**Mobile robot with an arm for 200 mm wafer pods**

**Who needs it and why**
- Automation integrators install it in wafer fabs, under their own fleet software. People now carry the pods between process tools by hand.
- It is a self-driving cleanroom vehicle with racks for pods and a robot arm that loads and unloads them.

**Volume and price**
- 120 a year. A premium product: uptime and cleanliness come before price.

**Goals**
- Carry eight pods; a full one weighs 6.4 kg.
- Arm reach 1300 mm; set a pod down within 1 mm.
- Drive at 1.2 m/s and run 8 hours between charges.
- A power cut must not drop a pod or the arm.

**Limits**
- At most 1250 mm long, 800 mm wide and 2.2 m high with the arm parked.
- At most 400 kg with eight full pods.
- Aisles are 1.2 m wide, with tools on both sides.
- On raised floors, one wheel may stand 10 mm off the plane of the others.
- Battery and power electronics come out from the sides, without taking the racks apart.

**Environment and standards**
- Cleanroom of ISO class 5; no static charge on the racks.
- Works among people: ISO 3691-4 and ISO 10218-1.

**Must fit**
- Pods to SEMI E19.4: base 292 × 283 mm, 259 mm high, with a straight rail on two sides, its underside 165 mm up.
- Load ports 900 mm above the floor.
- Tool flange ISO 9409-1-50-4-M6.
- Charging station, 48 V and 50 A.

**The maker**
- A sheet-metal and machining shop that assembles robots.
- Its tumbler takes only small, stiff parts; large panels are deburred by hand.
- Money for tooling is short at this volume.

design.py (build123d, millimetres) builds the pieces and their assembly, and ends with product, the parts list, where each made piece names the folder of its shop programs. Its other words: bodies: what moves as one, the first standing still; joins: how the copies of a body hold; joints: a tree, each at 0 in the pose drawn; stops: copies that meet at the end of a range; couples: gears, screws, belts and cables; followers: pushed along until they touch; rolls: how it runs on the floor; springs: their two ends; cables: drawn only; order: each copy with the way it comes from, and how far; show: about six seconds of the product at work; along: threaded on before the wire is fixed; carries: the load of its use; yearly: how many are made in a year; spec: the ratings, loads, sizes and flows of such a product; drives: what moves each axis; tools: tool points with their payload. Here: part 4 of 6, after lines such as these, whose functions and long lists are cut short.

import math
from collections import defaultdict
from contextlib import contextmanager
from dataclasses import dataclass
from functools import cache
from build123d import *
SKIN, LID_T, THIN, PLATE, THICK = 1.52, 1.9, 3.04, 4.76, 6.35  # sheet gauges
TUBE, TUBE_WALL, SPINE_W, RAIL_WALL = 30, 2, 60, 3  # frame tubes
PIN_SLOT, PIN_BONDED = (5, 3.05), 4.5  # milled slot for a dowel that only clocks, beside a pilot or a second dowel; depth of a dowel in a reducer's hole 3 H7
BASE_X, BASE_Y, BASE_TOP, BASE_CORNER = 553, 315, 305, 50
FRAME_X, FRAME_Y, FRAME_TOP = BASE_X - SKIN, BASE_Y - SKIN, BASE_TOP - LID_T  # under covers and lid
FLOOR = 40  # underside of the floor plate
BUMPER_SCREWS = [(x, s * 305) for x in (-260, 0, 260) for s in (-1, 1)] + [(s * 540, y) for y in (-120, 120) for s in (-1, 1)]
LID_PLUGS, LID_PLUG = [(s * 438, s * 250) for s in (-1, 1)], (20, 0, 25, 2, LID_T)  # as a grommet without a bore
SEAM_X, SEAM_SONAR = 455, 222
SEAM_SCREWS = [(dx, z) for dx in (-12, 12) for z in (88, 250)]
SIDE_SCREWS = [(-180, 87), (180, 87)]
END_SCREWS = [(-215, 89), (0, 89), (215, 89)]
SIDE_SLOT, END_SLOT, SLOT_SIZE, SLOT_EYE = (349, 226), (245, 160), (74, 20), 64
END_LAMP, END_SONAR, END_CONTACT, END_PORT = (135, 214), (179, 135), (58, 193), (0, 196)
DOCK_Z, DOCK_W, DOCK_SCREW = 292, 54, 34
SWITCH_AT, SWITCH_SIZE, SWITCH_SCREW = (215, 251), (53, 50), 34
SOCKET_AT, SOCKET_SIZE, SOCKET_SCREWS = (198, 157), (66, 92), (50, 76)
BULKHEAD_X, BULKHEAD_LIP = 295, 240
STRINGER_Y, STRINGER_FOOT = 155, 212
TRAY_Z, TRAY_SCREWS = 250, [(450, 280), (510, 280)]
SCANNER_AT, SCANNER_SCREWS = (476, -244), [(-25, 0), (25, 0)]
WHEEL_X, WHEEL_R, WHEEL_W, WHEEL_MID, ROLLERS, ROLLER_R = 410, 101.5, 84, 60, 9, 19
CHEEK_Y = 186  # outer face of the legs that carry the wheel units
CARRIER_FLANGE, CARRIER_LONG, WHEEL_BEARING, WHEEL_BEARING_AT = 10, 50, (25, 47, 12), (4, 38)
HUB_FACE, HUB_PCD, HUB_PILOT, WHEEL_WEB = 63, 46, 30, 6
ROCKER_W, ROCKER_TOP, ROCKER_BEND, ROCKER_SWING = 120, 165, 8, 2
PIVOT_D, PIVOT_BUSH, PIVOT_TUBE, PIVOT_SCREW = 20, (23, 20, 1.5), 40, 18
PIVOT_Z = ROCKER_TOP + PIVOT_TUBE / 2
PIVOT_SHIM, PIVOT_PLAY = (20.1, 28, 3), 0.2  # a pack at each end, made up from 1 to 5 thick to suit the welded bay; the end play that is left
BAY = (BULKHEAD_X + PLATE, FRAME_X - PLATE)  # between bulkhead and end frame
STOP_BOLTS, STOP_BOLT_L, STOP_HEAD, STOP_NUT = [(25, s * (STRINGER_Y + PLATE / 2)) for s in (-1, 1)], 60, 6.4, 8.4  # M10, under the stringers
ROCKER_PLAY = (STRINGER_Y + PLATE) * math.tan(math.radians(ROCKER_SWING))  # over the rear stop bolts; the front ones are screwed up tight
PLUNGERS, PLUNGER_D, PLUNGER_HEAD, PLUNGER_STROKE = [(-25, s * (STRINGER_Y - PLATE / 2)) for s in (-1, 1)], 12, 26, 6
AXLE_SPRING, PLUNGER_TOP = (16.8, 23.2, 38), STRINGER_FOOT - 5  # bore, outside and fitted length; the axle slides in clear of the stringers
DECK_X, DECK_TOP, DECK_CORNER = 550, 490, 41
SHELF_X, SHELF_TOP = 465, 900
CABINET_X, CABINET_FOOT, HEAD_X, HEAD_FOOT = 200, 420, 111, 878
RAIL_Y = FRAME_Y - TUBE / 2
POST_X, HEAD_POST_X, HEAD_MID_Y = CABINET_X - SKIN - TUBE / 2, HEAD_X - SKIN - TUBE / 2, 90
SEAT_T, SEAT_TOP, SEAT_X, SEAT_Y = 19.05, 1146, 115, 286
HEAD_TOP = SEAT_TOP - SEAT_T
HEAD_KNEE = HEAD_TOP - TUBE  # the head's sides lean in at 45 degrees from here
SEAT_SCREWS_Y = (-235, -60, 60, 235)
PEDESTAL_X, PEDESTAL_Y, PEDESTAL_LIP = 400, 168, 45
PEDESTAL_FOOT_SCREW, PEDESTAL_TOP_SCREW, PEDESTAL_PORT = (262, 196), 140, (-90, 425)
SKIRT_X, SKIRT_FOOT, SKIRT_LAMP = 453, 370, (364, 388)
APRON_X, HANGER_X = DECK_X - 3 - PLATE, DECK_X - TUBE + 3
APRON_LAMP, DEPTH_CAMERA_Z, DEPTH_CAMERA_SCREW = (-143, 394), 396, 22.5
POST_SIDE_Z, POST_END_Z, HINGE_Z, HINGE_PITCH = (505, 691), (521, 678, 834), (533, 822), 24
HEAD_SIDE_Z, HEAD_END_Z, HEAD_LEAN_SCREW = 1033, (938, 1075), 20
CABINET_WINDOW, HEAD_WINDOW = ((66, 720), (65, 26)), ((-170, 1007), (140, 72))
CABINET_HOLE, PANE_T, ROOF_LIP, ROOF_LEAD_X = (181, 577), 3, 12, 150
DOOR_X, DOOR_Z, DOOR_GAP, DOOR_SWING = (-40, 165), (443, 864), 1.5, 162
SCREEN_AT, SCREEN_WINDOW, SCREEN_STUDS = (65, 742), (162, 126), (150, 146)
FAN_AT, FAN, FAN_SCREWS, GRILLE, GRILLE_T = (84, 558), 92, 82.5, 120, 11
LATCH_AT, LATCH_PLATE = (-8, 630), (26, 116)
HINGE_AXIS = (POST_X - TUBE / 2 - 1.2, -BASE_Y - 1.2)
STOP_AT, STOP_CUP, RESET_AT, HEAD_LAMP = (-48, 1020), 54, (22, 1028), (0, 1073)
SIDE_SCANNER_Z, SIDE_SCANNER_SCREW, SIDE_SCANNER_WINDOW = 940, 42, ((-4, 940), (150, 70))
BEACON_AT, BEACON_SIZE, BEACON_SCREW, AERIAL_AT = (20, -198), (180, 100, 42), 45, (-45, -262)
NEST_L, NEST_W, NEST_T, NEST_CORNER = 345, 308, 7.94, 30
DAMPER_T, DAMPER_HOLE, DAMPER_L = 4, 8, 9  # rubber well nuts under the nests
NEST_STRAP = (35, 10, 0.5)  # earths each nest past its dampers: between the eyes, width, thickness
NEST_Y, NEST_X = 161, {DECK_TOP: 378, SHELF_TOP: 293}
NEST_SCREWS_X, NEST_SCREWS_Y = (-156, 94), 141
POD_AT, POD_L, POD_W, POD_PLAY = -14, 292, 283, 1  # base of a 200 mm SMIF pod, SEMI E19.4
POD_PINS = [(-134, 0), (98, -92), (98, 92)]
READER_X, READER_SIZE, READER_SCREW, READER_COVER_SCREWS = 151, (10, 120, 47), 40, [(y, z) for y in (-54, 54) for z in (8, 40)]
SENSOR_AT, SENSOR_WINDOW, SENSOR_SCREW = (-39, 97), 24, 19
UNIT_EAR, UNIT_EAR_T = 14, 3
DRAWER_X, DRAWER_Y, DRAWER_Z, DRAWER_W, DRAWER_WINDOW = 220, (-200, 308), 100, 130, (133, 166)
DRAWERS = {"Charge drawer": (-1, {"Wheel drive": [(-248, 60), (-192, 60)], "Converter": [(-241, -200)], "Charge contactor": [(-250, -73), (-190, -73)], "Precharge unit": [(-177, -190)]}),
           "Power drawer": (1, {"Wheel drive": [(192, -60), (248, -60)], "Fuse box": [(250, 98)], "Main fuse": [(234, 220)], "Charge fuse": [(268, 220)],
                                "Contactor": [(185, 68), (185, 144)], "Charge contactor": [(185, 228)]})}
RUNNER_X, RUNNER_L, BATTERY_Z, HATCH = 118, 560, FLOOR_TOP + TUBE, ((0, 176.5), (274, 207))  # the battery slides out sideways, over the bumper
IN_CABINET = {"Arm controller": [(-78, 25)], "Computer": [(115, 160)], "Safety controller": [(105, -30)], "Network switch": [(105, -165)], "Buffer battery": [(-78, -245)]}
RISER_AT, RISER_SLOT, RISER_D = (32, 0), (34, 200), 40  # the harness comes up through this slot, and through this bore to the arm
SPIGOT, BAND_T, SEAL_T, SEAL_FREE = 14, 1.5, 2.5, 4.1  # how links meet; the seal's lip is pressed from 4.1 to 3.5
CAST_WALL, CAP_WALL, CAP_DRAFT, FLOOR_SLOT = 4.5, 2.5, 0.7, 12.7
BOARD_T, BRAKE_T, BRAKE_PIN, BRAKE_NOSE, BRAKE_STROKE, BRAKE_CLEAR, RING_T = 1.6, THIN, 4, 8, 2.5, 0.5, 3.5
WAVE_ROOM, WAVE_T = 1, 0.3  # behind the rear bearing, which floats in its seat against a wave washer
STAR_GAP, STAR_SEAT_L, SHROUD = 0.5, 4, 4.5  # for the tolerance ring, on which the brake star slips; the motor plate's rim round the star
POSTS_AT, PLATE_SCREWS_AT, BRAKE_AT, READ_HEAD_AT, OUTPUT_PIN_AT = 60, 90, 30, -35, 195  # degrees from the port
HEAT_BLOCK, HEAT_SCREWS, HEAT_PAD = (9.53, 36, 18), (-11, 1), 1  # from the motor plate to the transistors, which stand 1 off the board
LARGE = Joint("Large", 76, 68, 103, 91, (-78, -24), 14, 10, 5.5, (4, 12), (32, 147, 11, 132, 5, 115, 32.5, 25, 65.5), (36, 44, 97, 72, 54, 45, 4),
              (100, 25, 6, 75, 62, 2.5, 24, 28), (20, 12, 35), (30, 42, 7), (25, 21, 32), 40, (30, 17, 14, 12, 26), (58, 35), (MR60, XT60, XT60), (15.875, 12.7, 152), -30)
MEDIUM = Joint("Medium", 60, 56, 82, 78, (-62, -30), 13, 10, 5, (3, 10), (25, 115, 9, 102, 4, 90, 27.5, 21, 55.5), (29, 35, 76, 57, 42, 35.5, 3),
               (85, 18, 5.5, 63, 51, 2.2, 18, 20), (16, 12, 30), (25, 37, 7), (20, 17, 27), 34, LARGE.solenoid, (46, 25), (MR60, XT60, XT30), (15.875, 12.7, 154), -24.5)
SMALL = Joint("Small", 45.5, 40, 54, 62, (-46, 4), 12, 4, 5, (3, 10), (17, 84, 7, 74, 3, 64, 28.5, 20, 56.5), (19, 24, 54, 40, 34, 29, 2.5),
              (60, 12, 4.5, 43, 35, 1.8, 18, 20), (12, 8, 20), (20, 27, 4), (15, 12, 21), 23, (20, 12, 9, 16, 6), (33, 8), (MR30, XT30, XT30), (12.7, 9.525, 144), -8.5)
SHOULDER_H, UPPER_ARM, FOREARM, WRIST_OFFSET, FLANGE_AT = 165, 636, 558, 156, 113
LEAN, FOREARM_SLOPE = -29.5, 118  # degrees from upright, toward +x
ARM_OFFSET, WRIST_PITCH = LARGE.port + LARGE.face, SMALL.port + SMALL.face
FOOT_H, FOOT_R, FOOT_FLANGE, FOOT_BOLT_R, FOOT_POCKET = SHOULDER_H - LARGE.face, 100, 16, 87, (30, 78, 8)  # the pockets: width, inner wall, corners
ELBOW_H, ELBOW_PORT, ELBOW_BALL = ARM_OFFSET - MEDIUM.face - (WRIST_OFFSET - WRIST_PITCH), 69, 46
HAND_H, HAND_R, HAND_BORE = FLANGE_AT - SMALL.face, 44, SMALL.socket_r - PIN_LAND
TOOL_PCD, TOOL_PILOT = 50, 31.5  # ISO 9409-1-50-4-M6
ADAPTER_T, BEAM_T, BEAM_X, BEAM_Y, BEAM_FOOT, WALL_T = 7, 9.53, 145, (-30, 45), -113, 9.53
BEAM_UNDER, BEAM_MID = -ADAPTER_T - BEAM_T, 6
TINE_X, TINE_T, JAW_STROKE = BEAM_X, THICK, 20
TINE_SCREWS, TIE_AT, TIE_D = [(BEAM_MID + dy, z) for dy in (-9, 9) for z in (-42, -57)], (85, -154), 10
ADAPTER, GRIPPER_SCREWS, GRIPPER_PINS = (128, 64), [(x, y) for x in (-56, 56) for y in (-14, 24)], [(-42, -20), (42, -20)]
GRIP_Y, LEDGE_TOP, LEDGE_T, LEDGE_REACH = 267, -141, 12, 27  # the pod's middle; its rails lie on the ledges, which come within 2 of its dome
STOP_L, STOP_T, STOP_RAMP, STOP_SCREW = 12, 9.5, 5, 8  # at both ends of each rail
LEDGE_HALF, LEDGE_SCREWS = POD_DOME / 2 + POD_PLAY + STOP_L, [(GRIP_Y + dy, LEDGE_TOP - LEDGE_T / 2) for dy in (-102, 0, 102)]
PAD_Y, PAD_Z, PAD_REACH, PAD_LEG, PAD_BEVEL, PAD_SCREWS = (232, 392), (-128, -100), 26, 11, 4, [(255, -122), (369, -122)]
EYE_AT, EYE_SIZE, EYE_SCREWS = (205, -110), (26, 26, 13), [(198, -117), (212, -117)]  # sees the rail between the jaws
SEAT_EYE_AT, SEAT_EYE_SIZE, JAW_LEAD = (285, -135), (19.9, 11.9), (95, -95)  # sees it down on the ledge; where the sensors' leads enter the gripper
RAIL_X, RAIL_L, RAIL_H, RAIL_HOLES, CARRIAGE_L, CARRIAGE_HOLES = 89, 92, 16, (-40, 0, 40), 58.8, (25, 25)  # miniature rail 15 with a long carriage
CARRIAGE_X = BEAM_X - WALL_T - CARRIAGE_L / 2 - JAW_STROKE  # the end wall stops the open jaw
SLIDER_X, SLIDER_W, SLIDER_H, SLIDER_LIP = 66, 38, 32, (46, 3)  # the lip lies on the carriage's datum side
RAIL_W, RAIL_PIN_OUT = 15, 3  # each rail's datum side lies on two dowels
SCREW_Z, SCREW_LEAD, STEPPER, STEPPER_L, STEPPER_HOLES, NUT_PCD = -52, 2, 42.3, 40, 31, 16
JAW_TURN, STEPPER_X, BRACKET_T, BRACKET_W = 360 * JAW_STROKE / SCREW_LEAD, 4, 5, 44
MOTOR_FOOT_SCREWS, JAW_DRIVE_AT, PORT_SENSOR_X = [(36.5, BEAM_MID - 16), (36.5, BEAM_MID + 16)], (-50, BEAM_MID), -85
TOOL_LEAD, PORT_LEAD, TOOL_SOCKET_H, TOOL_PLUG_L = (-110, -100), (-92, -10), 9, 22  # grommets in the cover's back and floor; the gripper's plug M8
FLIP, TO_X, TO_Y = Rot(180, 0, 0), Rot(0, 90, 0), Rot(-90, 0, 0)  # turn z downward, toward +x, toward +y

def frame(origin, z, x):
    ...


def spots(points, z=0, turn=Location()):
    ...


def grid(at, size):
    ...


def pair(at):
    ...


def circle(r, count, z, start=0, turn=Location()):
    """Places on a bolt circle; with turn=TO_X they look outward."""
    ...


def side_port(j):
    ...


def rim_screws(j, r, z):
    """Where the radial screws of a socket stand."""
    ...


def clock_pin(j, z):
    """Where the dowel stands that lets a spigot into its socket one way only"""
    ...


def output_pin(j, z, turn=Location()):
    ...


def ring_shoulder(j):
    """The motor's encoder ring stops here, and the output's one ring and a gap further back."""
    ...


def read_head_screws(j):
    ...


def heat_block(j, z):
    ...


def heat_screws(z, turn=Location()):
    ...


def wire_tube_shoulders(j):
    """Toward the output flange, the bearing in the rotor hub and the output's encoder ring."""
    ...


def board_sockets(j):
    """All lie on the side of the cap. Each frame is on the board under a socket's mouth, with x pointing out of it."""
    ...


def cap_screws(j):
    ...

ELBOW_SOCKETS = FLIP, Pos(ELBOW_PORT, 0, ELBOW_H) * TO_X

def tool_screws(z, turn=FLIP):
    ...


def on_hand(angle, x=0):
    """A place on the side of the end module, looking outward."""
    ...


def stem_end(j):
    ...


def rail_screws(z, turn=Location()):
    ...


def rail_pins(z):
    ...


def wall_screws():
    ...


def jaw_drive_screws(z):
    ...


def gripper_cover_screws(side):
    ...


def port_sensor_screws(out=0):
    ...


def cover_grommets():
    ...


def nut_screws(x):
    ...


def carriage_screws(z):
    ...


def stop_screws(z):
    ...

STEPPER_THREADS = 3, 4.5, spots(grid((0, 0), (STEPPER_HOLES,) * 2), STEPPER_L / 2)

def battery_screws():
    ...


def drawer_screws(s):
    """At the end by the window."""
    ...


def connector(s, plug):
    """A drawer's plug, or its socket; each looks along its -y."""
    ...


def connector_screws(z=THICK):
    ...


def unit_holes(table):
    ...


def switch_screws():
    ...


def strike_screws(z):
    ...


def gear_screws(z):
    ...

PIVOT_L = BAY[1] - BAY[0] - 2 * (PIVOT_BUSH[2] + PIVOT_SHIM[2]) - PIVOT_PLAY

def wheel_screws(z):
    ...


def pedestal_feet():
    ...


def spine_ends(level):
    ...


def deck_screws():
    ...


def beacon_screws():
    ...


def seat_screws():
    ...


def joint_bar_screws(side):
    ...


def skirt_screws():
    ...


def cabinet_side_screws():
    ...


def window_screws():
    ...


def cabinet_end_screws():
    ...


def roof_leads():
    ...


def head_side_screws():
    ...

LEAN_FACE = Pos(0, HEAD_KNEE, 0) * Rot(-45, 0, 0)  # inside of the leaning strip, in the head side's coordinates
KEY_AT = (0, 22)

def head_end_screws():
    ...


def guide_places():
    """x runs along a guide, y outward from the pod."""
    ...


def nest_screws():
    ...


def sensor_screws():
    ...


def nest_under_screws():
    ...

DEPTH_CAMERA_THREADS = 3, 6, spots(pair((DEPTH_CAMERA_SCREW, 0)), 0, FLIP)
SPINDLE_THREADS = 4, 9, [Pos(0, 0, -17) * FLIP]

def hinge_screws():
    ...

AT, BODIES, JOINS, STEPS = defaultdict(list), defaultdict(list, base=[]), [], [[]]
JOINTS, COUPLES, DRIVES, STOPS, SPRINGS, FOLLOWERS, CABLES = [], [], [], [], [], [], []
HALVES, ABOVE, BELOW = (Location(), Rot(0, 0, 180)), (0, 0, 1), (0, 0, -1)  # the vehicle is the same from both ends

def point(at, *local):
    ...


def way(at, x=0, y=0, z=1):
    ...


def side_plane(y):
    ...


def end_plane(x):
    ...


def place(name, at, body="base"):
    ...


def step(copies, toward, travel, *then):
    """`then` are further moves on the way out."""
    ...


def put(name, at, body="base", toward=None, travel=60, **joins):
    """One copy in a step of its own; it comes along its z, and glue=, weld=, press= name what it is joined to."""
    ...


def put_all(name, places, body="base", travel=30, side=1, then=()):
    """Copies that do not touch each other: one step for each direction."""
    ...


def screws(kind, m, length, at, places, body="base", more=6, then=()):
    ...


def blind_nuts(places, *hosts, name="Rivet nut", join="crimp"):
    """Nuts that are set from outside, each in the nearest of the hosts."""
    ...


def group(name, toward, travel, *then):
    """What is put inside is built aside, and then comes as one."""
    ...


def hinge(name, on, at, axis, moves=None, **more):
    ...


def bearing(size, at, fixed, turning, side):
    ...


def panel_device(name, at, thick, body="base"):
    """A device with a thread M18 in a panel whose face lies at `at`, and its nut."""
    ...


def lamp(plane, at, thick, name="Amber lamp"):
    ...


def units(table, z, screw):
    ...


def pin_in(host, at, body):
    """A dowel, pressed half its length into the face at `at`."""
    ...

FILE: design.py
def lay_power():
    """Drawers, battery and side covers go into the finished vehicle, and so come out of it for service."""
    for name, (s, table) in DRAWERS.items():
        with group(name.lower() + " unit", (0, s, 0), 540):
            put(name, Pos(0, 0, DRAWER_Z))
            put("Drawer plug", connector(s, True))
            screws("Cap", 4, 12, connector(s, True), connector_screws())
            units(table, DRAWER_Z + THICK, 8)
        screws("Cap", 4, 10, Location(), spots(drawer_screws(s), DRAWER_Z + THICK), then=[(0, s * 60, 0)])
    put("Battery", Pos(0, 0, BATTERY_Z), toward=(0, 1, 0), travel=600)
    screws("Cap", 4, 16, Location(), spots(battery_screws(), BATTERY_Z + UNIT_EAR_T))
    for half, name in zip(HALVES, ("Service cover", "Side cover")):
        side = half * side_plane(FRAME_Y)
        with group(name.lower(), way(side), 60):
            slot_guards(put(name, side), side, SIDE_SLOT)
        screws("Button", 4, 12, side, spots(SIDE_SCREWS, SKIN))
        screws("Button", 4, 6, side, spots([p for dx, z in SEAM_SCREWS if dx < 0 for p in pair((SEAM_X + dx, z))], SKIN))

def lay_plunger(name, at, rocker, strike):
    """`at` lies on top of the rear axle's web."""
    spring = put("Axle spring", at, "rocker")
    plunger = put("Spring plunger", at, name)
    washer = put("Plunger washer", at * Pos(0, 0, -THICK) * FLIP, name, travel=12)
    screws("Cap", 6, 16, at, [Pos(0, 0, -THICK - 1.6) * FLIP], name)
    JOINTS.append({"name": name, "type": "slide", "on": "rocker", "moves": name, "at": point(at), "axis": list(ABOVE), "range": [-PLUNGER_STROKE, 0]})
    STOPS.extend([{"joint": name, "at": 0, "between": [washer, rocker]}, {"joint": name, "at": -PLUNGER_STROKE, "between": [plunger, rocker]}])
    SPRINGS.append({"copy": spring, "from": ["rocker", point(at)], "to": [name, point(at, 0, 0, AXLE_SPRING[2])]})
    FOLLOWERS.append({"joint": name, "between": [plunger, strike], "toward": 1})


def lay_wheel_drive(name, at, body, turn):
    """`at` lies on the outer face of the axle's leg, with x downward; `turn` brings the motor's plugs inboard."""
    gear = at * Pos(0, 0, -THICK)
    motor = [place("Wheel gearmotor", gear * Rot(0, 0, turn), body), place("Gearmotor shaft", gear, name)]
    step(motor, way(at, z=-1), 4, (0, 0, -120))
    with group(name + " hub", way(at), 50):
        axle = put("Wheel axle", at, name)  # stands on its flange, which backs both pressings
        outboard = bearing(WHEEL_BEARING, at * Pos(0, 0, WHEEL_BEARING_AT[1]), body, name, -1)
        carrier = put("Wheel carrier", at, body, way(at, z=-1))
        inboard = bearing(WHEEL_BEARING, at * Pos(0, 0, WHEEL_BEARING_AT[0]), body, name, -1)
        for outer, inner in (outboard, inboard):
            JOINS.extend([[inner, axle, "press"], [outer, carrier, "glue"]])  # anaerobic retaining compound of medium strength, which lets a worn bearing out
        put("Circlip", at * Pos(0, 0, WHEEL_BEARING_AT[0] - 1.25), name, way(at, z=-1), 10, snap=[axle])
    screws("Cap", 6, 25, at, gear_screws(CARRIER_FLANGE), body, 60)
    hinge(name, body, at, (0, 1, 0))
    DRIVES.append({"joint": name, "by": motor, "rated": 24, "peak": 70, "speed": 900, "brake": True})


def lay_running_gear():
    """The rear axle rocks against its springs, so that all four wheels bear; the front one is held by its stop bolts. All four bolts are set once the pins are in."""
    wheels = []
    for half, end, body, play in zip(HALVES, ("front", "rear"), ("base", "rocker"), (0, ROCKER_PLAY)):
        hubs = [(f"{end} {side} wheel", half * frame((WHEEL_X, s * CHEEK_Y, WHEEL_R), (0, s, 0), BELOW), hand)
                for side, s, hand in zip(("right", "left") if end == "front" else ("left", "right"), (-1, 1), ("Left", "Right"))]
        pivot = half * frame((BULKHEAD_X, 0, PIVOT_Z), (-1, 0, 0), ABOVE)
        with group(end + " axle", way(half, 0, -1, 0), 600):
            rocker = put("Axle beam", half * Pos(WHEEL_X, 0, ROCKER_TOP - THICK), body)
            for side in HALVES:
                put("Axle rib", half * Pos(WHEEL_X, 0) * side * end_plane(ROCKER_W / 2), body, weld=[rocker])
            for s, at in zip((-1, 1), spots(STOP_BOLTS)):
                at = half * Pos(WHEEL_X, 0) * at
                put("Weld nut", at * Pos(0, 0, ROCKER_TOP - THICK) * FLIP, body, weld=[rocker])
                with group(f"{end} stop {(s + 3) // 2}", ABOVE, 40):
                    bolt = put("Stop bolt", at * Pos(0, 0, STRINGER_FOOT - play - STOP_HEAD), body)
                    put("Nut M10", at * Pos(0, 0, ROCKER_TOP), body, BELOW, 40)
                if play:
                    stringer = f"Stringer-{(s + 7) // 2}"
                    STOPS.append({"joint": "rocker", "at": s * ROCKER_SWING, "between": [bolt, stringer]})
                    lay_plunger(f"plunger {(s + 3) // 2}", half * Pos(WHEEL_X, 0, ROCKER_TOP) * Pos(*PLUNGERS[s > 0]), rocker, f"Strike plate-{(s + 3) // 2}")
            mouth = pivot * FLIP * Pos(0, 0, (BAY[1] + BAY[0] - PIVOT_L) / 2 - BULKHEAD_X)
            tube = put("Pivot tube", mouth, body, ABOVE, weld=[rocker])
            for at in (mouth * FLIP, mouth * Pos(0, 0, PIVOT_L)):
                put("Pivot bush", at, body, press=[tube])
            for (name, at, _), turn in zip(hubs, (90, -90)):
                lay_wheel_drive(name, at, body, turn)
        step([place("Pivot shims", half * end_plane(x) * Pos(0, PIVOT_Z)) for x in (BAY[0], BAY[1] - PIVOT_SHIM[2])], ABOVE, 140)
        with group(end + " pivot", way(pivot), 330, (0, 0, 160)):
            put("Pin flange", pivot, weld=[put("Pivot pin", pivot)])
        screws("Cap", 4, 10, pivot, circle(PIVOT_SCREW, 2, PLATE), more=100, then=[(0, 0, 160)])
        if play:
            hinge("rocker", "base", pivot, (-1, 0, 0), range=[-ROCKER_SWING, ROCKER_SWING], holds_by="load")
            for side in HALVES:
                strike = half * Pos(WHEEL_X + PLUNGERS[0][0], 0) * side * side_plane(STRINGER_Y - PLATE)
                put("Strike plate", strike, toward=ABOVE, travel=110)
                put_all("Washer M5", [strike * p for p in strike_screws(2 * PLATE)])
                screws("Cap", 5, 12, strike, strike_screws(2 * PLATE + 1))
        put("Scanner tray", half * Pos(0, 0, TRAY_Z - THIN), travel=70)
        screws("Button", 4, 8, half * side_plane(STRINGER_Y + PLATE), spots(TRAY_SCREWS, THIN))
        scanner = half * Pos(*SCANNER_AT, TRAY_Z) * Rot(0, 0, 45)
        step([place("Scanner body", scanner), place("Scanner head", scanner)], ABOVE, 70)
        screws("Sunk", 3, 10, scanner, spots(SCANNER_SCREWS, -THIN, FLIP))
        for name, at, hand in hubs:
            parts = [place(f"{hand}-hand {part}", at, name) for part in ("wheel hub", "rollers")]
            step(parts, way(at), 130)
            screws("Cap", 6, 16, at, wheel_screws(HUB_FACE + WHEEL_WEB), name)
            wheels.append([name, parts[1]])
    return wheels


def slot_guards(cover, plane, at):
    JOINS.extend([guard, cover, "glue"] for guard in put_all("Slot guard", [plane * p for p in spots(pair(at), 0, FLIP)]))


def lay_base_covers():
    frame_side = side_plane(FRAME_Y - THIN)
    put("Main switch", frame_side * Pos(*SWITCH_AT), toward=(0, 1, 0), travel=20)
    screws("Sunk", 3, 10, frame_side, spots(switch_screws(), THIN))
    socket_at = side_plane(FRAME_Y) * Pos(*SOCKET_AT)
    put("Charge socket", socket_at)
    screws("Button", 4, 16, socket_at, spots(grid((0, 0), SOCKET_SCREWS), 3))
    for s, _ in DRAWERS.values():  # the fixed leads are laid into these from above, before the lid goes on
        step([place("Drawer socket", connector(s, False))], ABOVE, 25, (-100 * s, 0, 0), (0, 0, 190))
        screws("Cap", 4, 10, connector(s, False), connector_screws())
    for half, name in zip(HALVES, ("front", "rear")):
        end = half * end_plane(FRAME_X)
        with group(name + " cover", way(end), 140):
            slot_guards(put("End cover", end), end, END_SLOT)
            for s, side in zip((1, -1), HALVES):
                strip = half * side * side_plane(FRAME_Y) * Pos(s * SEAM_X, 0, -PLATE)
                put("Seam strip", strip, toward=way(strip, z=-1))
                screws("Button", 4, 6, strip, spots([p for p in SEAM_SCREWS if p[0] * s > 0], PLATE + SKIN))
                panel_device("Sonar", strip * Pos(0, SEAM_SONAR, PLATE), PLATE)
            for at in pair(END_LAMP):
                lamp(end, at, SKIN)
            for device, at in (("Sonar", END_SONAR), ("Charge contact", END_CONTACT)):
                for spot in spots(pair(at), SKIN):
                    panel_device(device, end * spot, SKIN)
            put("Dock sensor", end * Pos(0, DOCK_Z), toward=ABOVE, travel=30)
            screws("Button", 3, 8, end, spots(pair((DOCK_SCREW, DOCK_Z + 3)), SKIN))
        screws("Button", 4, 6, end, spots(END_SCREWS, SKIN))
    put("Bumper", Location(), toward=BELOW, travel=80)
    screws("Button", 4, 8, Location(), spots(BUMPER_SCREWS, FLOOR - 4, FLIP))
    put("Base lid", Pos(0, 0, FRAME_TOP), travel=80)
    put_all("Lid plug", spots(LID_PLUGS, BASE_TOP))


# ---------------------------------------------------------------- decks, cabinet and head
def lay_tube_frame():
    def tube(name, at, *welds):
        return put(name, at, toward=ABOVE, travel=40, weld=welds)

    def bushes(host, places):
        JOINS.extend([bush, host, "weld"] for bush in put_all("Frame bush", places, travel=40))

    def upright(x, y, z0, z1):
        return frame((x, y, (z0 + z1) / 2), (1, 0, 0), ABOVE)

    deck, shelf, across = DECK_TOP - TUBE / 2, SHELF_TOP - TUBE / 2, Rot(0, 0, 90)
    rails = [tube("Deck rail", half * Pos(0, -RAIL_Y, deck)) for half in HALVES]
    posts = [[], []]
    for k, half in enumerate(HALVES):
        cross = tube("Deck cross tube", half * Pos(POST_X, 0, deck) * across, *rails)
        bushes(cross, [half * Pos(POST_X, s * PEDESTAL_TOP_SCREW, DECK_TOP) for s in (-1, 1)])
        corners = [tube("Deck corner", half * Pos(DECK_X - TUBE / 2 - DECK_CORNER / 2, s * (RAIL_Y - DECK_CORNER / 2), deck) * Rot(0, 0, 90 + 45 * s), rails[(k + (s > 0)) % 2]) for s in (-1, 1)]
        end = tube("Deck end", half * Pos(DECK_X - TUBE / 2, 0, deck) * across, *corners)
        tube("Deck spine", half * Pos(sum(spine_ends(DECK_TOP)) / 2, 0, deck), cross, end)
        for name, x in (("Apron", APRON_X), ("Apron leg", APRON_X), ("Camera hanger", HANGER_X)):
            put(name, half * end_plane(x), toward=BELOW, travel=20, weld=[end])
        posts[k] = [tube("Cabinet post", half * upright(s * POST_X, -RAIL_Y, DECK_TOP, SHELF_TOP - TUBE), rails[k]) for s in (-1, 1)]
    rails = [tube("Shelf rail", half * Pos(0, -RAIL_Y, shelf), *below) for half, below in zip(HALVES, posts)]
    for k, half in enumerate(HALVES):
        cross = tube("Shelf cross tube", half * Pos(HEAD_POST_X, 0, shelf) * across, *rails)
        end = tube("Shelf end", half * Pos(SHELF_X - TUBE / 2, 0, shelf) * across, *rails)
        spine = tube("Shelf spine", half * Pos(sum(spine_ends(SHELF_TOP)) / 2, 0, shelf), cross, end)
        roof = place("Cabinet roof", half * Pos(0, 0, SHELF_TOP - TUBE - SKIN))
        step([roof], BELOW, 40, [100 * v for v in way(half, -1, 0, 0)], [650 * v for v in way(half, 0, 1, 0)])
        JOINS.extend([roof, over, "weld"] for over in (cross, spine, *rails))
        feet = {-RAIL_Y: rails[k], -HEAD_MID_Y: cross, HEAD_MID_Y: cross, RAIL_Y: rails[1 - k]}
        top = tube("Head rail", half * end_plane(HEAD_POST_X) * Pos(0, HEAD_KNEE + TUBE / 2),
                   *[tube("Head post", half * upright(HEAD_POST_X, y, SHELF_TOP, HEAD_KNEE), foot) for y, foot in feet.items()])
        bushes(top, [half * Pos(HEAD_POST_X, y, HEAD_TOP) for y in SEAT_SCREWS_Y])
        for side, s in zip(HALVES, (1, -1)):
            put("Rail cap", half * side * side_plane(FRAME_Y) * LEAN_FACE * Pos(s * HEAD_POST_X, 0), travel=20, weld=[top])
    faces = ((side_plane(FRAME_Y), skirt_screws() + cabinet_side_screws() + head_side_screws()), (end_plane(CABINET_X - SKIN), cabinet_end_screws()),
             (end_plane(HEAD_X - SKIN), head_end_screws()), (Pos(0, 0, SHELF_TOP), pair((SIDE_SCANNER_SCREW, -RAIL_Y))))
    hinges = [Pos(*HINGE_AXIS, z) * p * Pos(0, 0, -1) for z in HINGE_Z for p in hinge_screws()]
    blind_nuts([half * plane * p for half in HALVES for plane, points in faces for p in spots(points)] + hinges, "Deck rail", "Shelf rail", "Cabinet post", "Head post")
    put_all("Small grommet", [half * p for half in HALVES for p in spots(roof_leads(), SHELF_TOP - TUBE)])


def lay_pedestal():
    """It is screwed to the deck from below, and stays on it when the upper frame is lifted off."""
    with group("pedestal", BELOW, 180):
        sides = [put("Pedestal side", half * side_plane(PEDESTAL_Y - THIN)) for half in HALVES]
        for half in HALVES:
            put("Pedestal end", half * end_plane(PEDESTAL_X - THIN), weld=sides)
        put_all("Large grommet", [half * end_plane(PEDESTAL_X) * Pos(*PEDESTAL_PORT) for half in HALVES])
    screws("Cap", 6, 12, Location(), spots(deck_screws(), DECK_TOP - TUBE - THIN, FLIP))


def lay_door():
    plane, inward = side_plane(FRAME_Y), (0, 1, 0)
    with group("door leaf", (0, -1, 0), 50):
        door = put("Door", plane, "door")
        for z in HINGE_Z:
            at = Pos(*HINGE_AXIS, z)
            leaves = [place("Hinge frame leaf", at), place("Hinge door leaf", at, "door")]
            step(leaves, (1, 0, 0), 30)
            JOINS.append([leaves[1], door, "weld"])
        studs = put_all("Stud", [plane * p for p in spots(grid(SCREEN_AT, SCREEN_STUDS), SKIN, FLIP)], "door", side=-1)
        JOINS.extend([stud, door, "press"] for stud in studs)
        at = plane * Pos(*LATCH_AT, SKIN)
        latch = [place("Latch", at, "door"), place("Latch spindle", at, "latch")]
        step(latch, way(at), 30)
        put("Panel nut", at * Pos(0, 0, -SKIN), "door", inward, 30)
        cam = put("Latch cam", at, "latch", inward, 30)
        screws("Button", 4, 6, at, SPINDLE_THREADS[2], "latch")
    for z in HINGE_Z:
        screws("Button", 4, 12, Pos(*HINGE_AXIS, z), hinge_screws())
    put("Screen", plane * Pos(*SCREEN_AT), "door", inward, 30)
    put_all("Lock nut M3", [plane * p for p in spots(grid(SCREEN_AT, SCREEN_STUDS), -2, FLIP)], "door")
    put("Grille", plane * Pos(*FAN_AT, SKIN), "door")
    put("Fan", plane * Pos(*FAN_AT), "door", inward, 30)
    screws("Cap", 4, 35, plane, spots(grid(FAN_AT, (FAN_SCREWS,) * 2), -25, FLIP), "door")
    hinge("latch", "door", at, (0, -1, 0), range=[0, 90], holds_by=latch)
    hinge("door", "base", Pos(*HINGE_AXIS, DOOR_Z[0]), ABOVE, range=[0, DOOR_SWING], after={"latch": 90}, holds_by=[cam, "Door side panel-1"])


def lay_cabinet():
    with group("upper frame", ABOVE, 120):
        lay_tube_frame()
        lay_pedestal()
        put("Arm seat", Pos(0, 0, HEAD_TOP))
        screws("Sunk", 6, 30, Location(), spots(seat_screws(), SEAT_TOP))
        put("Aerial", Pos(*AERIAL_AT, SEAT_TOP))
        step([place(name, Pos(*BEACON_AT, SEAT_TOP)) for name in ("Beacon", "Blue lens", "Amber lens")], ABOVE, 50)
        screws("Cap", 4, 30, Location(), spots(beacon_screws(), HEAD_TOP, FLIP))
        for half in HALVES:
            at = half * side_plane(FRAME_Y) * Pos(0, SIDE_SCANNER_Z)
            step([place("Side scanner", at), place("Side scanner cap", at)], way(at), 70)
            screws("Button", 4, 16, half, spots(pair((SIDE_SCANNER_SCREW, -RAIL_Y)), SHELF_TOP + 3))
            at = half * end_plane(HANGER_X) * Pos(0, DEPTH_CAMERA_Z)
            put("Depth camera", at * Pos(0, 0, THIN))
            screws("Button", 3, 8, at, DEPTH_CAMERA_THREADS[2])
            lamp(half * end_plane(APRON_X), APRON_LAMP, PLATE)
        lay_door()
    screws("Cap", 6, 25, Location(), spots(pedestal_feet(), BASE_TOP + THIN))
    with group("equipment", ABOVE, 11, (800, 0, 0)):
        put("Equipment plate", Pos(0, 0, DECK_TOP))
        blind_nuts(spots(unit_holes(IN_CABINET), DECK_TOP + THIN), "Equipment plate")
        put("Edge trim", Pos(*RISER_AT, DECK_TOP + THIN))
        units(IN_CABINET, DECK_TOP + THIN, 16)
    for s in (-1, 1):
        screws("Cap", 6, 12, Location(), spots([(x, y) for x, y in deck_screws() if s * x > 0], DECK_TOP + THIN), then=[(s * 120, 0, 0)])
    for half, name, cabinet_side in zip(HALVES, ("near", "far"), ("Door side panel", "Vent side panel")):
        side, end = half * side_plane(FRAME_Y), half * end_plane(CABINET_X - SKIN)
        with group(name + " skirt", way(side), 40):
            put("Deck skirt", side)
            put("Joint bar", side * Pos(0, 0, -PLATE), toward=way(side, z=-1))
            screws("Button", 4, 6, side, spots(joint_bar_screws(-1), SKIN))
            lamp(side, SKIRT_LAMP, SKIN)
        screws("Button", 4, 12, side, spots(skirt_screws(), SKIN))
        put(cabinet_side, side)
        screws("Button", 4, 12, side, spots(cabinet_side_screws(), SKIN))
        screws("Button", 4, 6, side, spots(joint_bar_screws(1), SKIN))
        with group(name + " cabinet end", way(end), 400):
            put("Cabinet end", end)
            put("Nest camera", end * Pos(*CABINET_WINDOW[0]), toward=way(end, z=-1))
            screws("Button", 3, 8, end, spots(window_screws(), SKIN))
        screws("Button", 4, 12, end, spots(cabinet_end_screws(), SKIN))
        with group(name + " head side", way(side), 110):
            put("Head side", side)
            lamp(side, HEAD_LAMP, SKIN)
            at = side * Pos(*STOP_AT, SKIN)
            step([place("Stop button cup", at), place("Stop button", at)], way(at), 80)
            put("Stop button nut", side * Pos(*STOP_AT), toward=way(side, z=-1), travel=80)
            panel_device("Reset button", side * Pos(*RESET_AT, SKIN), SKIN)
            panel_device("Key switch", side * LEAN_FACE * Pos(*KEY_AT, SKIN), SKIN)
        screws("Button", 4, 12, side, spots(head_side_screws(), SKIN))
        screws("Button", 4, 6, side, [LEAN_FACE * p for p in spots(pair((HEAD_POST_X, HEAD_LEAN_SCREW)), SKIN)])
        end = half * end_plane(HEAD_X - SKIN)
        with group(name + " head end", way(end), 60):
            put("Head pane", end * Pos(0, 0, -PANE_T), toward=way(end, z=-1), glue=[put("Head end", end)])
        screws("Button", 4, 12, end, spots(head_end_screws(), SKIN))


NESTS = [half * Pos(x, y, level + DAMPER_T) for level, x in NEST_X.items() for half in HALVES for y in (-NEST_Y, NEST_Y)]
LOADED, POD_LIFT = (4, 5), 80  # the nests that hold a pod


def lay_nests():
    blind_nuts([at * p for at in NESTS for p in spots(nest_screws(), -DAMPER_T)], "Deck rail", "Deck spine", "Shelf rail", "Shelf spine", name="Nest damper", join="press")
    straps = [at * Pos(NEST_SCREWS_X[0], (1 - k % 2 * 2) * NEST_SCREWS_Y, -DAMPER_T) for k, at in enumerate(NESTS)]
    blind_nuts([at * Pos(NEST_STRAP[0], 0) for at in straps], "Deck spine", "Shelf spine")
    put_all("Nest strap", straps)
    screws("Button", 4, 12, Location(), [at * Pos(NEST_STRAP[0], 0, NEST_STRAP[2]) for at in straps])
    for k, at in enumerate(NESTS):
        top = at * Pos(0, 0, NEST_T)
        with group(f"nest {k + 1}", ABOVE, 30):
            plate = put("Nest plate", at)
            JOINS.extend([pin, plate, "press"] for pin in put_all("Dowel", [at * p for p in spots(POD_PINS)]))
            put_all("Pod guide", [top * g for g in guide_places()[:3]])
            put("Reader guide", top * guide_places()[3])
            put("Tag reader", top * Pos(READER_X, 0))
            screws("Sunk", 4, 16, at, nest_under_screws())
            cover = top * end_plane(READER_X + READER_SIZE[0] / 2)
            put("Reader cover", cover)
            screws("Button", 3, 8, cover, spots(READER_COVER_SCREWS, SKIN))
            put("Pod sensor", at * Pos(*SENSOR_AT), toward=BELOW)
            screws("Button", 3, 8, at, spots(sensor_screws(), -3, FLIP))
        screws("Sunk", 4, 20, top, spots(nest_screws()), more=60, then=[[400 * v for v in way(at, 1, 0, 0)]])


def lay_pods():
    """The second pod is the one that the arm lifts."""
    for k, body in zip(LOADED, ("base", "pod")):
        at = NESTS[k] * Pos(POD_AT, 0, NEST_T)
        step([place(name, at, body) for name in ("Pod door", "Pod shell", "Pod rails")], ABOVE, 50)
    JOINS.append(["Pod door-1", f"Nest plate-{LOADED[0] + 1}", "rests"])
    # The pod is free: it leaves its pins on the jaws and goes wherever the arm takes it
    JOINTS.append({"name": "pod", "type": "slide", "on": "base", "moves": "pod", "at": point(at), "axis": list(ABOVE), "range": [0, POD_LIFT], "lifts_off": True, "comes_out": True})
    STOPS.append({"joint": "pod", "at": 0, "between": ["Pod door-2", f"Nest plate-{LOADED[1] + 1}"]})


# ---------------------------------------------------------------- arm
def slope(degrees):
    return Vector(math.sin(math.radians(degrees)), 0, math.cos(math.radians(degrees)))


ALONG_X, ALONG_Y = Vector(1, 0, 0), Vector(0, 1, 0)
WAIST = frame((0, 0, SEAT_TOP + SHOULDER_H), BELOW, -ALONG_Y)
SHOULDER = frame(WAIST.position - ALONG_Y * ARM_OFFSET, ALONG_Y, slope(LEAN))
ELBOW = frame(SHOULDER.position + slope(LEAN) * UPPER_ARM, ALONG_Y, -slope(LEAN))
ELBOW_LINK = frame(ELBOW.position + ALONG_Y * MEDIUM.face, ALONG_Y, slope(FOREARM_SLOPE))
WRIST_1 = frame(ELBOW_LINK.position + ALONG_Y * ELBOW_H + slope(FOREARM_SLOPE) * FOREARM, -ALONG_Y, -slope(FOREARM_SLOPE))
WRIST_2 = frame(WRIST_1.position - ALONG_Y * WRIST_PITCH, ALONG_X, ALONG_Y)
WRIST_3 = frame(WRIST_2.position + ALONG_X * WRIST_PITCH, BELOW, -ALONG_X)
TOOL = Pos(WRIST_3.position - Vector(0, 0, FLANGE_AT))
AXES = {  # size, frame, the socket that the output goes into, body of the housing, body of the output, axis, angle as drawn, range, speed
    "waist": (LARGE, WAIST, Pos(0, 0, SEAT_TOP + FOOT_H), "shoulder link", "base", ABOVE, 0, 270, 120),
    "shoulder": (LARGE, SHOULDER, WAIST * side_port(LARGE), "upper arm", "shoulder link", (0, 1, 0), LEAN, 180, 120),
    "elbow": (MEDIUM, ELBOW, ELBOW_LINK * ELBOW_SOCKETS[0], "upper arm", "forearm", (0, 1, 0), FOREARM_SLOPE - LEAN, 166, 180),
    "wrist 1": (SMALL, WRIST_1, WRIST_2 * side_port(SMALL), "forearm", "wrist link 1", (0, 1, 0), 90 - FOREARM_SLOPE, 180, 180),
    "wrist 2": (SMALL, WRIST_2, WRIST_3 * side_port(SMALL), "wrist link 1", "wrist link 2", (1, 0, 0), 90, 180, 180),
    "wrist 3": (SMALL, WRIST_3, TOOL * Pos(0, 0, HAND_H), "wrist link 2", "hand", ABOVE, 0, 270, 180)}
RATIO, TORQUE = 120, {LARGE: (280, 420), MEDIUM: (140, 217), SMALL: (50, 70)}  # N m, lasting and peak: within what the motor gives through 70% efficiency, and the reducer bears
SOCKETS = {}


def plug_in(name, uses):
    j, at, _, case = AXES[name][:4]
    for use in uses:
        plug, mouth = board_sockets(j)[use]
        copy = place(plug.name + " plug", at * mouth, case)
        step([copy], way(at * mouth, 1, 0, 0), plug.nose, [70 * v for v in way(at, z=-1)])
        JOINS.append([copy, SOCKETS[name].pop(use), "press"])


def coax_joint(j):
    """Where two lengths of the coax are plugged together, under the cap; z points to the port's side."""
    return Pos(0.4 * j.plate_r, -0.42 * j.plate_r, j.board - BOARD_T - headroom(j) - 1.5) * TO_X


def headroom(j):
    """How far over the board the harness loops."""
    return min(20, j.back - CAP_WALL + j.board - BOARD_T - 4.5)


def lay_joint(name, toward, travel):
    """Builds a joint aside, open at the back, and brings it to the arm. Each lead is laid into the channel of an open port; as the two links
    are brought together its other end goes straight through the wire tube or link, before the socket is screwed shut. It comes out the same way."""
    j, at, socket_at, case, output, axis, drawn, reach, speed = AXES[name]
    rotor, pin, size, m = name + " rotor", name + " brake", j.name + " ", j.gear[4]
    out, gear, motor, front, rear = socket_at * FLIP * Pos(0, 0, -j.face), Pos(0, 0, j.seat), Pos(0, 0, j.stack_foot), way(at), way(at, z=-1)
    with group(name + " joint", toward, travel):
        housing = put(size + "housing", at, case)
        stator = [place(size + part, at * motor, case) for part in ("stator", "windings")]
        step(stator, front, 110)
        JOINS.append([stator[0], housing, "glue"])
        with group(name + " gear set", front, 130):
            reducer = [place(size + "reducer case", at * gear, case), place(size + "reducer output", out * gear, output), place(size + "reducer input", at * gear, rotor)]
            step(reducer, front, 10)
            with group(name + " shaft", rear, 60):
                hub = put(size + "rotor hub", at, rotor)
                steady = bearing(j.tube_bearing, at * Pos(0, 0, j.input - j.tube_bearing[2]), rotor, output, 1)
                JOINS.append([steady[0], hub, "glue"])
            screws("Cap", j.hollow[6], j.screws[2], at, circle(j.hollow[5] / 2, 6, j.hub_end, 0, FLIP), rotor)
            magnets = put(size + "rotor", at * motor, rotor, rear, glue=[hub])
        screws("Cap", m, j.screws[0], at, circle(j.gear[3] / 2, 12, j.seat + j.gear[2], 15), case)
        put(size + "gap seal", at * Pos(0, 0, j.front - SEAL_T), case, travel=20, glue=[housing])
        pin_in(housing, at * side_port(j) * clock_pin(j, -SPIGOT), case)
        star = at * Pos(0, 0, j.plate + STAR_SEAT_L - BRAKE_T)
        slip = put(f"Tolerance ring {j.star_seat}", star, rotor, rear, press=[hub])
        put(j.star, star, rotor, rear, press=[slip])
        rings = bearing(j.bearing, at * Pos(0, 0, j.plate - j.bearing[2]), case, rotor, -1)
        JOINS.append([rings[1], hub, "press"])
        with group(name + " rear plate", rear, 60):
            put(size + "motor plate", at, case)
            put(f"Wave washer {j.bearing[1]}", at * Pos(0, 0, j.plate - j.bearing[2] - WAVE_ROOM), case, travel=20)
            if j.cooled:
                seat = at * heat_block(j, j.plate_back)
                bar = put("Heat block", seat, case, rear)
                screws("Sunk", 3, 16, seat, heat_screws(j.plate - j.plate_back), case)
                put("Heat pad", seat * Pos(0, 0, -HEAT_BLOCK[2]), case, rear, glue=[bar])
        screws("Cap", 3, 12 if j is SMALL else 16, at, circle(j.posts[0] + 1.5, 3, j.plate_back, PLATE_SCREWS_AT, FLIP), case)
        # This dowel is pushed in by hand with anaerobic retaining compound, so that no press works through the crossed rollers
        put("Clocking pin", out * output_pin(j, j.output - PIN_BONDED)[0], output, travel=10, glue=[reducer[1]])
        with group(name + " output", front, 170):
            cup = put(size + "output flange", out, output)
            tube = put(size + "wire tube", out, output, rear, 20, glue=[cup])
        JOINS.append([steady[1], tube, "press"])
        screws("Cap", m, j.screws[1], out, circle(j.hollow[3] / 2, 12, j.head_seat), output)
        put(f"Motor encoder ring {j.bearing[0]}", at * Pos(0, 0, ring_shoulder(j) - RING_T), rotor, rear, glue=[hub])
        put(f"Output encoder ring {j.tube[0]}", out * Pos(0, 0, wire_tube_shoulders(j)[2] - RING_T), output, rear, glue=[tube])
        put("Encoder read head", at * Rot(0, 0, READ_HEAD_AT) * Pos(j.head_r, 0, j.plate_back) * FLIP, case)
        screws("Cap", 2.5, 12, at, [p * Pos(0, 0, 8) for p in read_head_screws(j)], case)
        brake_at = at * circle(j.brake_r, 1, j.plate_back, BRAKE_AT, FLIP)[0]
        brake = [place(("Brake " if j.releases else "Small brake ") + part, brake_at, body) for part, body in (("solenoid", case), ("pin", pin))]
        step(brake, rear, 60)
        put_all(f"Standoff {j.standoff}", [at * p for p in circle(j.posts[0], 3, j.plate_back, POSTS_AT, FLIP)], case, 70)
        with group(name + " board", rear, 70):
            board = put(size + "drive board", at * Pos(0, 0, j.board) * FLIP, case)
            sockets = {use: place(plug.name + " socket", at * mouth, case) for use, (plug, mouth) in board_sockets(j).items()}
            step(list(sockets.values()), rear, 10)
            JOINS.extend([copy, board, "solder"] for copy in sockets.values())
        put_all(f"Standoff {j.posts[1]}", [at * p for p in circle(j.posts[0], 3, j.board - BOARD_T, POSTS_AT, FLIP)], case, 70)
        if j.releases:
            put("Release knob", brake_at * Pos(0, 0, stem_end(j)), pin)
        SOCKETS[name] = sockets
        plug_in(name, [use for use in sockets if not use.startswith(("tube", "port") if j is MEDIUM else "tube")])
    inverted = j is LARGE  # the waist and the shoulder stand on their outputs
    hinge(name, output if inverted else case, at, axis, case if inverted else output, range=[-reach - drawn, reach - drawn])
    hinge(rotor, case, at, axis)
    JOINTS.append({"name": pin, "type": "slide", "on": case, "moves": pin, "at": point(brake_at), "axis": front, "range": [0, BRAKE_STROKE]})
    COUPLES.append({"follows": rotor, "drive": name, "ratio": RATIO if inverted else -RATIO, "between": [reducer[2], reducer[1]], "unit": True})
    DRIVES.append({"joint": name, "by": [stator[0], magnets], "rated": TORQUE[j][0], "peak": TORQUE[j][1], "speed": speed, "brake": True})
    DRIVES.append({"joint": pin, "by": brake, "rated": j.solenoid[4] / 2, "peak": j.solenoid[4], "speed": 200})


def close_joint(name):
    """The leads' loose ends are plugged in from behind, and the cap goes on."""
    j, at, _, case = AXES[name][:4]
    plug_in(name, list(SOCKETS[name]))
    jack = put("Coax jack", at * coax_joint(j), case, way(at, z=-1), 40)
    plug = place("Coax plug", at * coax_joint(j), case)
    step([plug], way(at * coax_joint(j)), 4, [70 * v for v in way(at, z=-1)])
    JOINS.append([plug, jack, "press"])
    with group(name + " cover", way(at, z=-1), 90):
        put(j.name + " trim ring", at, case, glue=[put(j.name + " cap", at, case)])
    screws("Cap", 3, 8, at, cap_screws(j), case, j.back + j.cap_seat)


def close_socket(j, at, body, band="bright"):
    screws("Sunk", *j.rim_screw[:2], at, rim_screws(j, j.band_r, -j.screw_z), body)
    STEPS[-1].append({"put": [place(f"{j.name} {band} band", at, body)], "in_place": "opened"})

def lay_hand():
    module = put("End module", TOOL, "hand")
    pin_in(module, TOOL * Pos(0, 0, HAND_H) * clock_pin(SMALL, -SPIGOT), "hand")
    put("Tool module", TOOL * Pos(0, 0, 16), "hand", travel=70, glue=[module])
    put("Free-drive button", TOOL * on_hand(-30), "hand")
    put("Tool socket", TOOL * on_hand(180), "hand")
    with group("adapter", BELOW, 20):
        put("Dowel", TOOL * Pos(0, TOOL_PCD / 2, -ADAPTER_T), "hand", press=[put("Tool adapter", TOOL, "hand")])
    screws("Sunk", 6, 20, TOOL, tool_screws(-ADAPTER_T), "hand")
    with group("gripper", BELOW, 20):
        lay_gripper()
    screws("Cap", 5, 16, TOOL, spots(GRIPPER_SCREWS), "hand")
    put("Tool plug", TOOL * on_hand(180) * Pos(0, 0, TOOL_SOCKET_H), "hand", travel=20)


def lay_jaw(jaw, s, tine):
    """What a tine carries on its inner face."""
    inner, outer, inward, turn = TOOL * Pos(s * TINE_X, 0), TOOL * end_plane(s * (TINE_X + TINE_T)), (-s, 0, 0), Location() if s > 0 else FLIP
    ledge, pad = (inner * Pos(0, y) * HALVES[s > 0] for y in (GRIP_Y, sum(PAD_Y) / 2))
    put("Jaw ledge", ledge, jaw, inward)
    screws("Sunk", 4, 16, outer, spots(LEDGE_SCREWS, 0, turn), jaw)
    put_all("Jaw stop", [ledge * p * Pos(-STOP_SCREW, 0) for p in stop_screws(LEDGE_TOP)], jaw)
    screws("Sunk", 4, 16, ledge, stop_screws(LEDGE_TOP + STOP_T), jaw)
    put("Jaw pad", pad, jaw, inward)
    screws("Sunk", 4, 16, outer, spots(PAD_SCREWS, 0, turn), jaw)
    put("Rail sensor", inner * frame((0, *EYE_AT), inward, (0, -s, 0)), jaw)
    screws("Sunk", 3, 12, outer, spots(EYE_SCREWS, 0, turn), jaw)
    put("Seat sensor", inner * frame((0, *SEAT_EYE_AT), inward, (0, -s, 0)), jaw, glue=[tine])


def lay_gripper():
    beam = put("Gripper beam", TOOL * Pos(0, 0, BEAM_UNDER), "hand", BELOW)
    for at in spots(GRIPPER_PINS, -ADAPTER_T):
        pin_in(beam, TOOL * at, "hand")
    JOINS.extend([pin, beam, "press"] for pin in put_all("Clocking pin", [TOOL * p for p in rail_pins(BEAM_UNDER - RAIL_PIN_OUT)], "hand", 10, -1))
    under, axis, jaws = TOOL * Pos(0, BEAM_MID, BEAM_UNDER), TOOL * Pos(0, BEAM_MID, SCREW_Z), {"right jaw": 1, "left jaw": -1}
    put_all("Guide rail", [under * Pos(s * RAIL_X, 0) * FLIP for s in jaws.values()], "hand")
    screws("Cap", 3, 12, TOOL, rail_screws(BEAM_UNDER - 5.5, FLIP), "hand")
    carriages = [put("Guide carriage", under * Pos(s * CARRIAGE_X, 0) * FLIP, jaw, (s, 0, 0)) for jaw, s in jaws.items()]
    sides = [TOOL * Pos(0, BEAM_MID) * half * Pos(0, -BEAM_MID) for half in HALVES]
    with group("jaw drive", BELOW, 70):
        stepper = [place("Jaw motor", axis * Pos(STEPPER_X, 0) * TO_X, "hand"), place("Jaw screw", axis * TO_X, "jaw screw")]
        step(stepper, ABOVE, 10)
        put("Motor bracket", TOOL * Pos(0, BEAM_MID), "hand", (1, 0, 0), 100)
        screws("Cap", 3, 8, axis * Pos(STEPPER_X + BRACKET_T, 0) * TO_X, STEPPER_THREADS[2], "hand")
        for (jaw, s), side, hand in zip(jaws.items(), sides, ("Right", "Left")):
            with group(jaw + " slider", (s, 0, 0), 50):
                put("Jaw slider", side, jaw)
                nut = put(f"{hand}-hand lead nut", side * Pos(SLIDER_X, BEAM_MID, SCREW_Z) * Rot(0, -90, 0), jaw)
                screws("Cap", 3, 10, side, nut_screws(SLIDER_X - 3.5), jaw)
            COUPLES.append({"follows": jaw, "drive": "jaw screw", "ratio": SCREW_LEAD / 360, "between": [nut, stepper[1]], "left": s < 0})
    screws("Cap", 4, 12, TOOL, spots(MOTOR_FOOT_SCREWS, BEAM_UNDER - BRACKET_T, FLIP), "hand")
    walls = []
    for (jaw, s), side in zip(jaws.items(), sides):
        screws("Cap", 3, 35, side, carriage_screws(BEAM_UNDER - RAIL_H - SLIDER_H), jaw)
        walls.append(put("Gripper end wall", TOOL * end_plane(s * (BEAM_X - WALL_T / 2) - WALL_T / 2), "hand", (s, 0, 0), 20))
    screws("Sunk", 4, 16, TOOL, wall_screws(), "hand")
    with group("gripper cover", BELOW, 120):
        put("Gripper cover", TOOL * Pos(0, 0, BEAM_FOOT), "hand")
        put("Jaw motor driver", TOOL * Pos(*JAW_DRIVE_AT, BEAM_FOOT + SKIN), "hand", travel=110)
        screws("Button", 3, 10, TOOL, [p * FLIP for p in jaw_drive_screws(BEAM_FOOT)], "hand")
        put_all("Lock nut M3", [TOOL * p for p in jaw_drive_screws(BEAM_FOOT + SKIN + 3)], "hand", 10)
        put_all("Small grommet", [TOOL * p for p in cover_grommets()], "hand")
        put("Port sensor", TOOL * side_plane(-BEAM_Y[0]) * Pos(PORT_SENSOR_X, -96), "hand")
        screws("Button", 3, 10, TOOL, port_sensor_screws(3), "hand")
        put_all("Lock nut M3", [TOOL * p * FLIP for p in port_sensor_screws(-SKIN)], "hand", 10)
    with group("gripper front", (0, 1, 0), 60):
        put("Gripper front", TOOL * side_plane(-BEAM_Y[1]), "hand")
        put_all("Small grommet", [TOOL * side_plane(-BEAM_Y[1]) * p for p in spots(pair(JAW_LEAD), SKIN)], "hand")
    screws("Button", 3, 6, TOOL, gripper_cover_screws(0) + gripper_cover_screws(1), "hand")
    tie = TOOL * end_plane(TINE_X) * Pos(*TIE_AT)
    for (jaw, s), carriage, wall in zip(jaws.items(), carriages, walls):
        plane = TOOL * end_plane(s * (TINE_X + TINE_T / 2) - TINE_T / 2)
        outside = dict(z=TINE_T) if s > 0 else dict(turn=FLIP)
        tine = put(jaw.capitalize().replace("jaw", "tine"), plane, jaw, (s, 0, 0))
        screws("Sunk", 5, 16, plane, spots(TINE_SCREWS, **outside), jaw)
        if s > 0:
            put("Tie rod", tie, jaw, (-1, 0, 0), 310)
            screws("Button", 5, 16, tie, [Pos(0, 0, TINE_T)], jaw)
        else:
            put("Tie pin", plane * Pos(*TIE_AT), jaw, (-1, 0, 0), press=[tine])
        lay_jaw(jaw, s, tine)
        JOINTS.append({"name": jaw, "type": "slide", "on": "hand", "moves": jaw, "at": point(axis), "axis": [s, 0, 0], "range": [0, JAW_STROKE]})
        STOPS.extend([{"joint": jaw, "at": 0, "between": [tine, wall]}, {"joint": jaw, "at": JAW_STROKE, "between": [carriage, wall]}])
    hinge("jaw screw", "hand", axis, (-1, 0, 0), range=[0, JAW_TURN])
    DRIVES.append({"joint": "jaw screw", "by": stepper, "rated": 0.25, "peak": 0.4, "speed": 3600})  # the driver stops a blocked jaw at 100 N; the screw locks itself
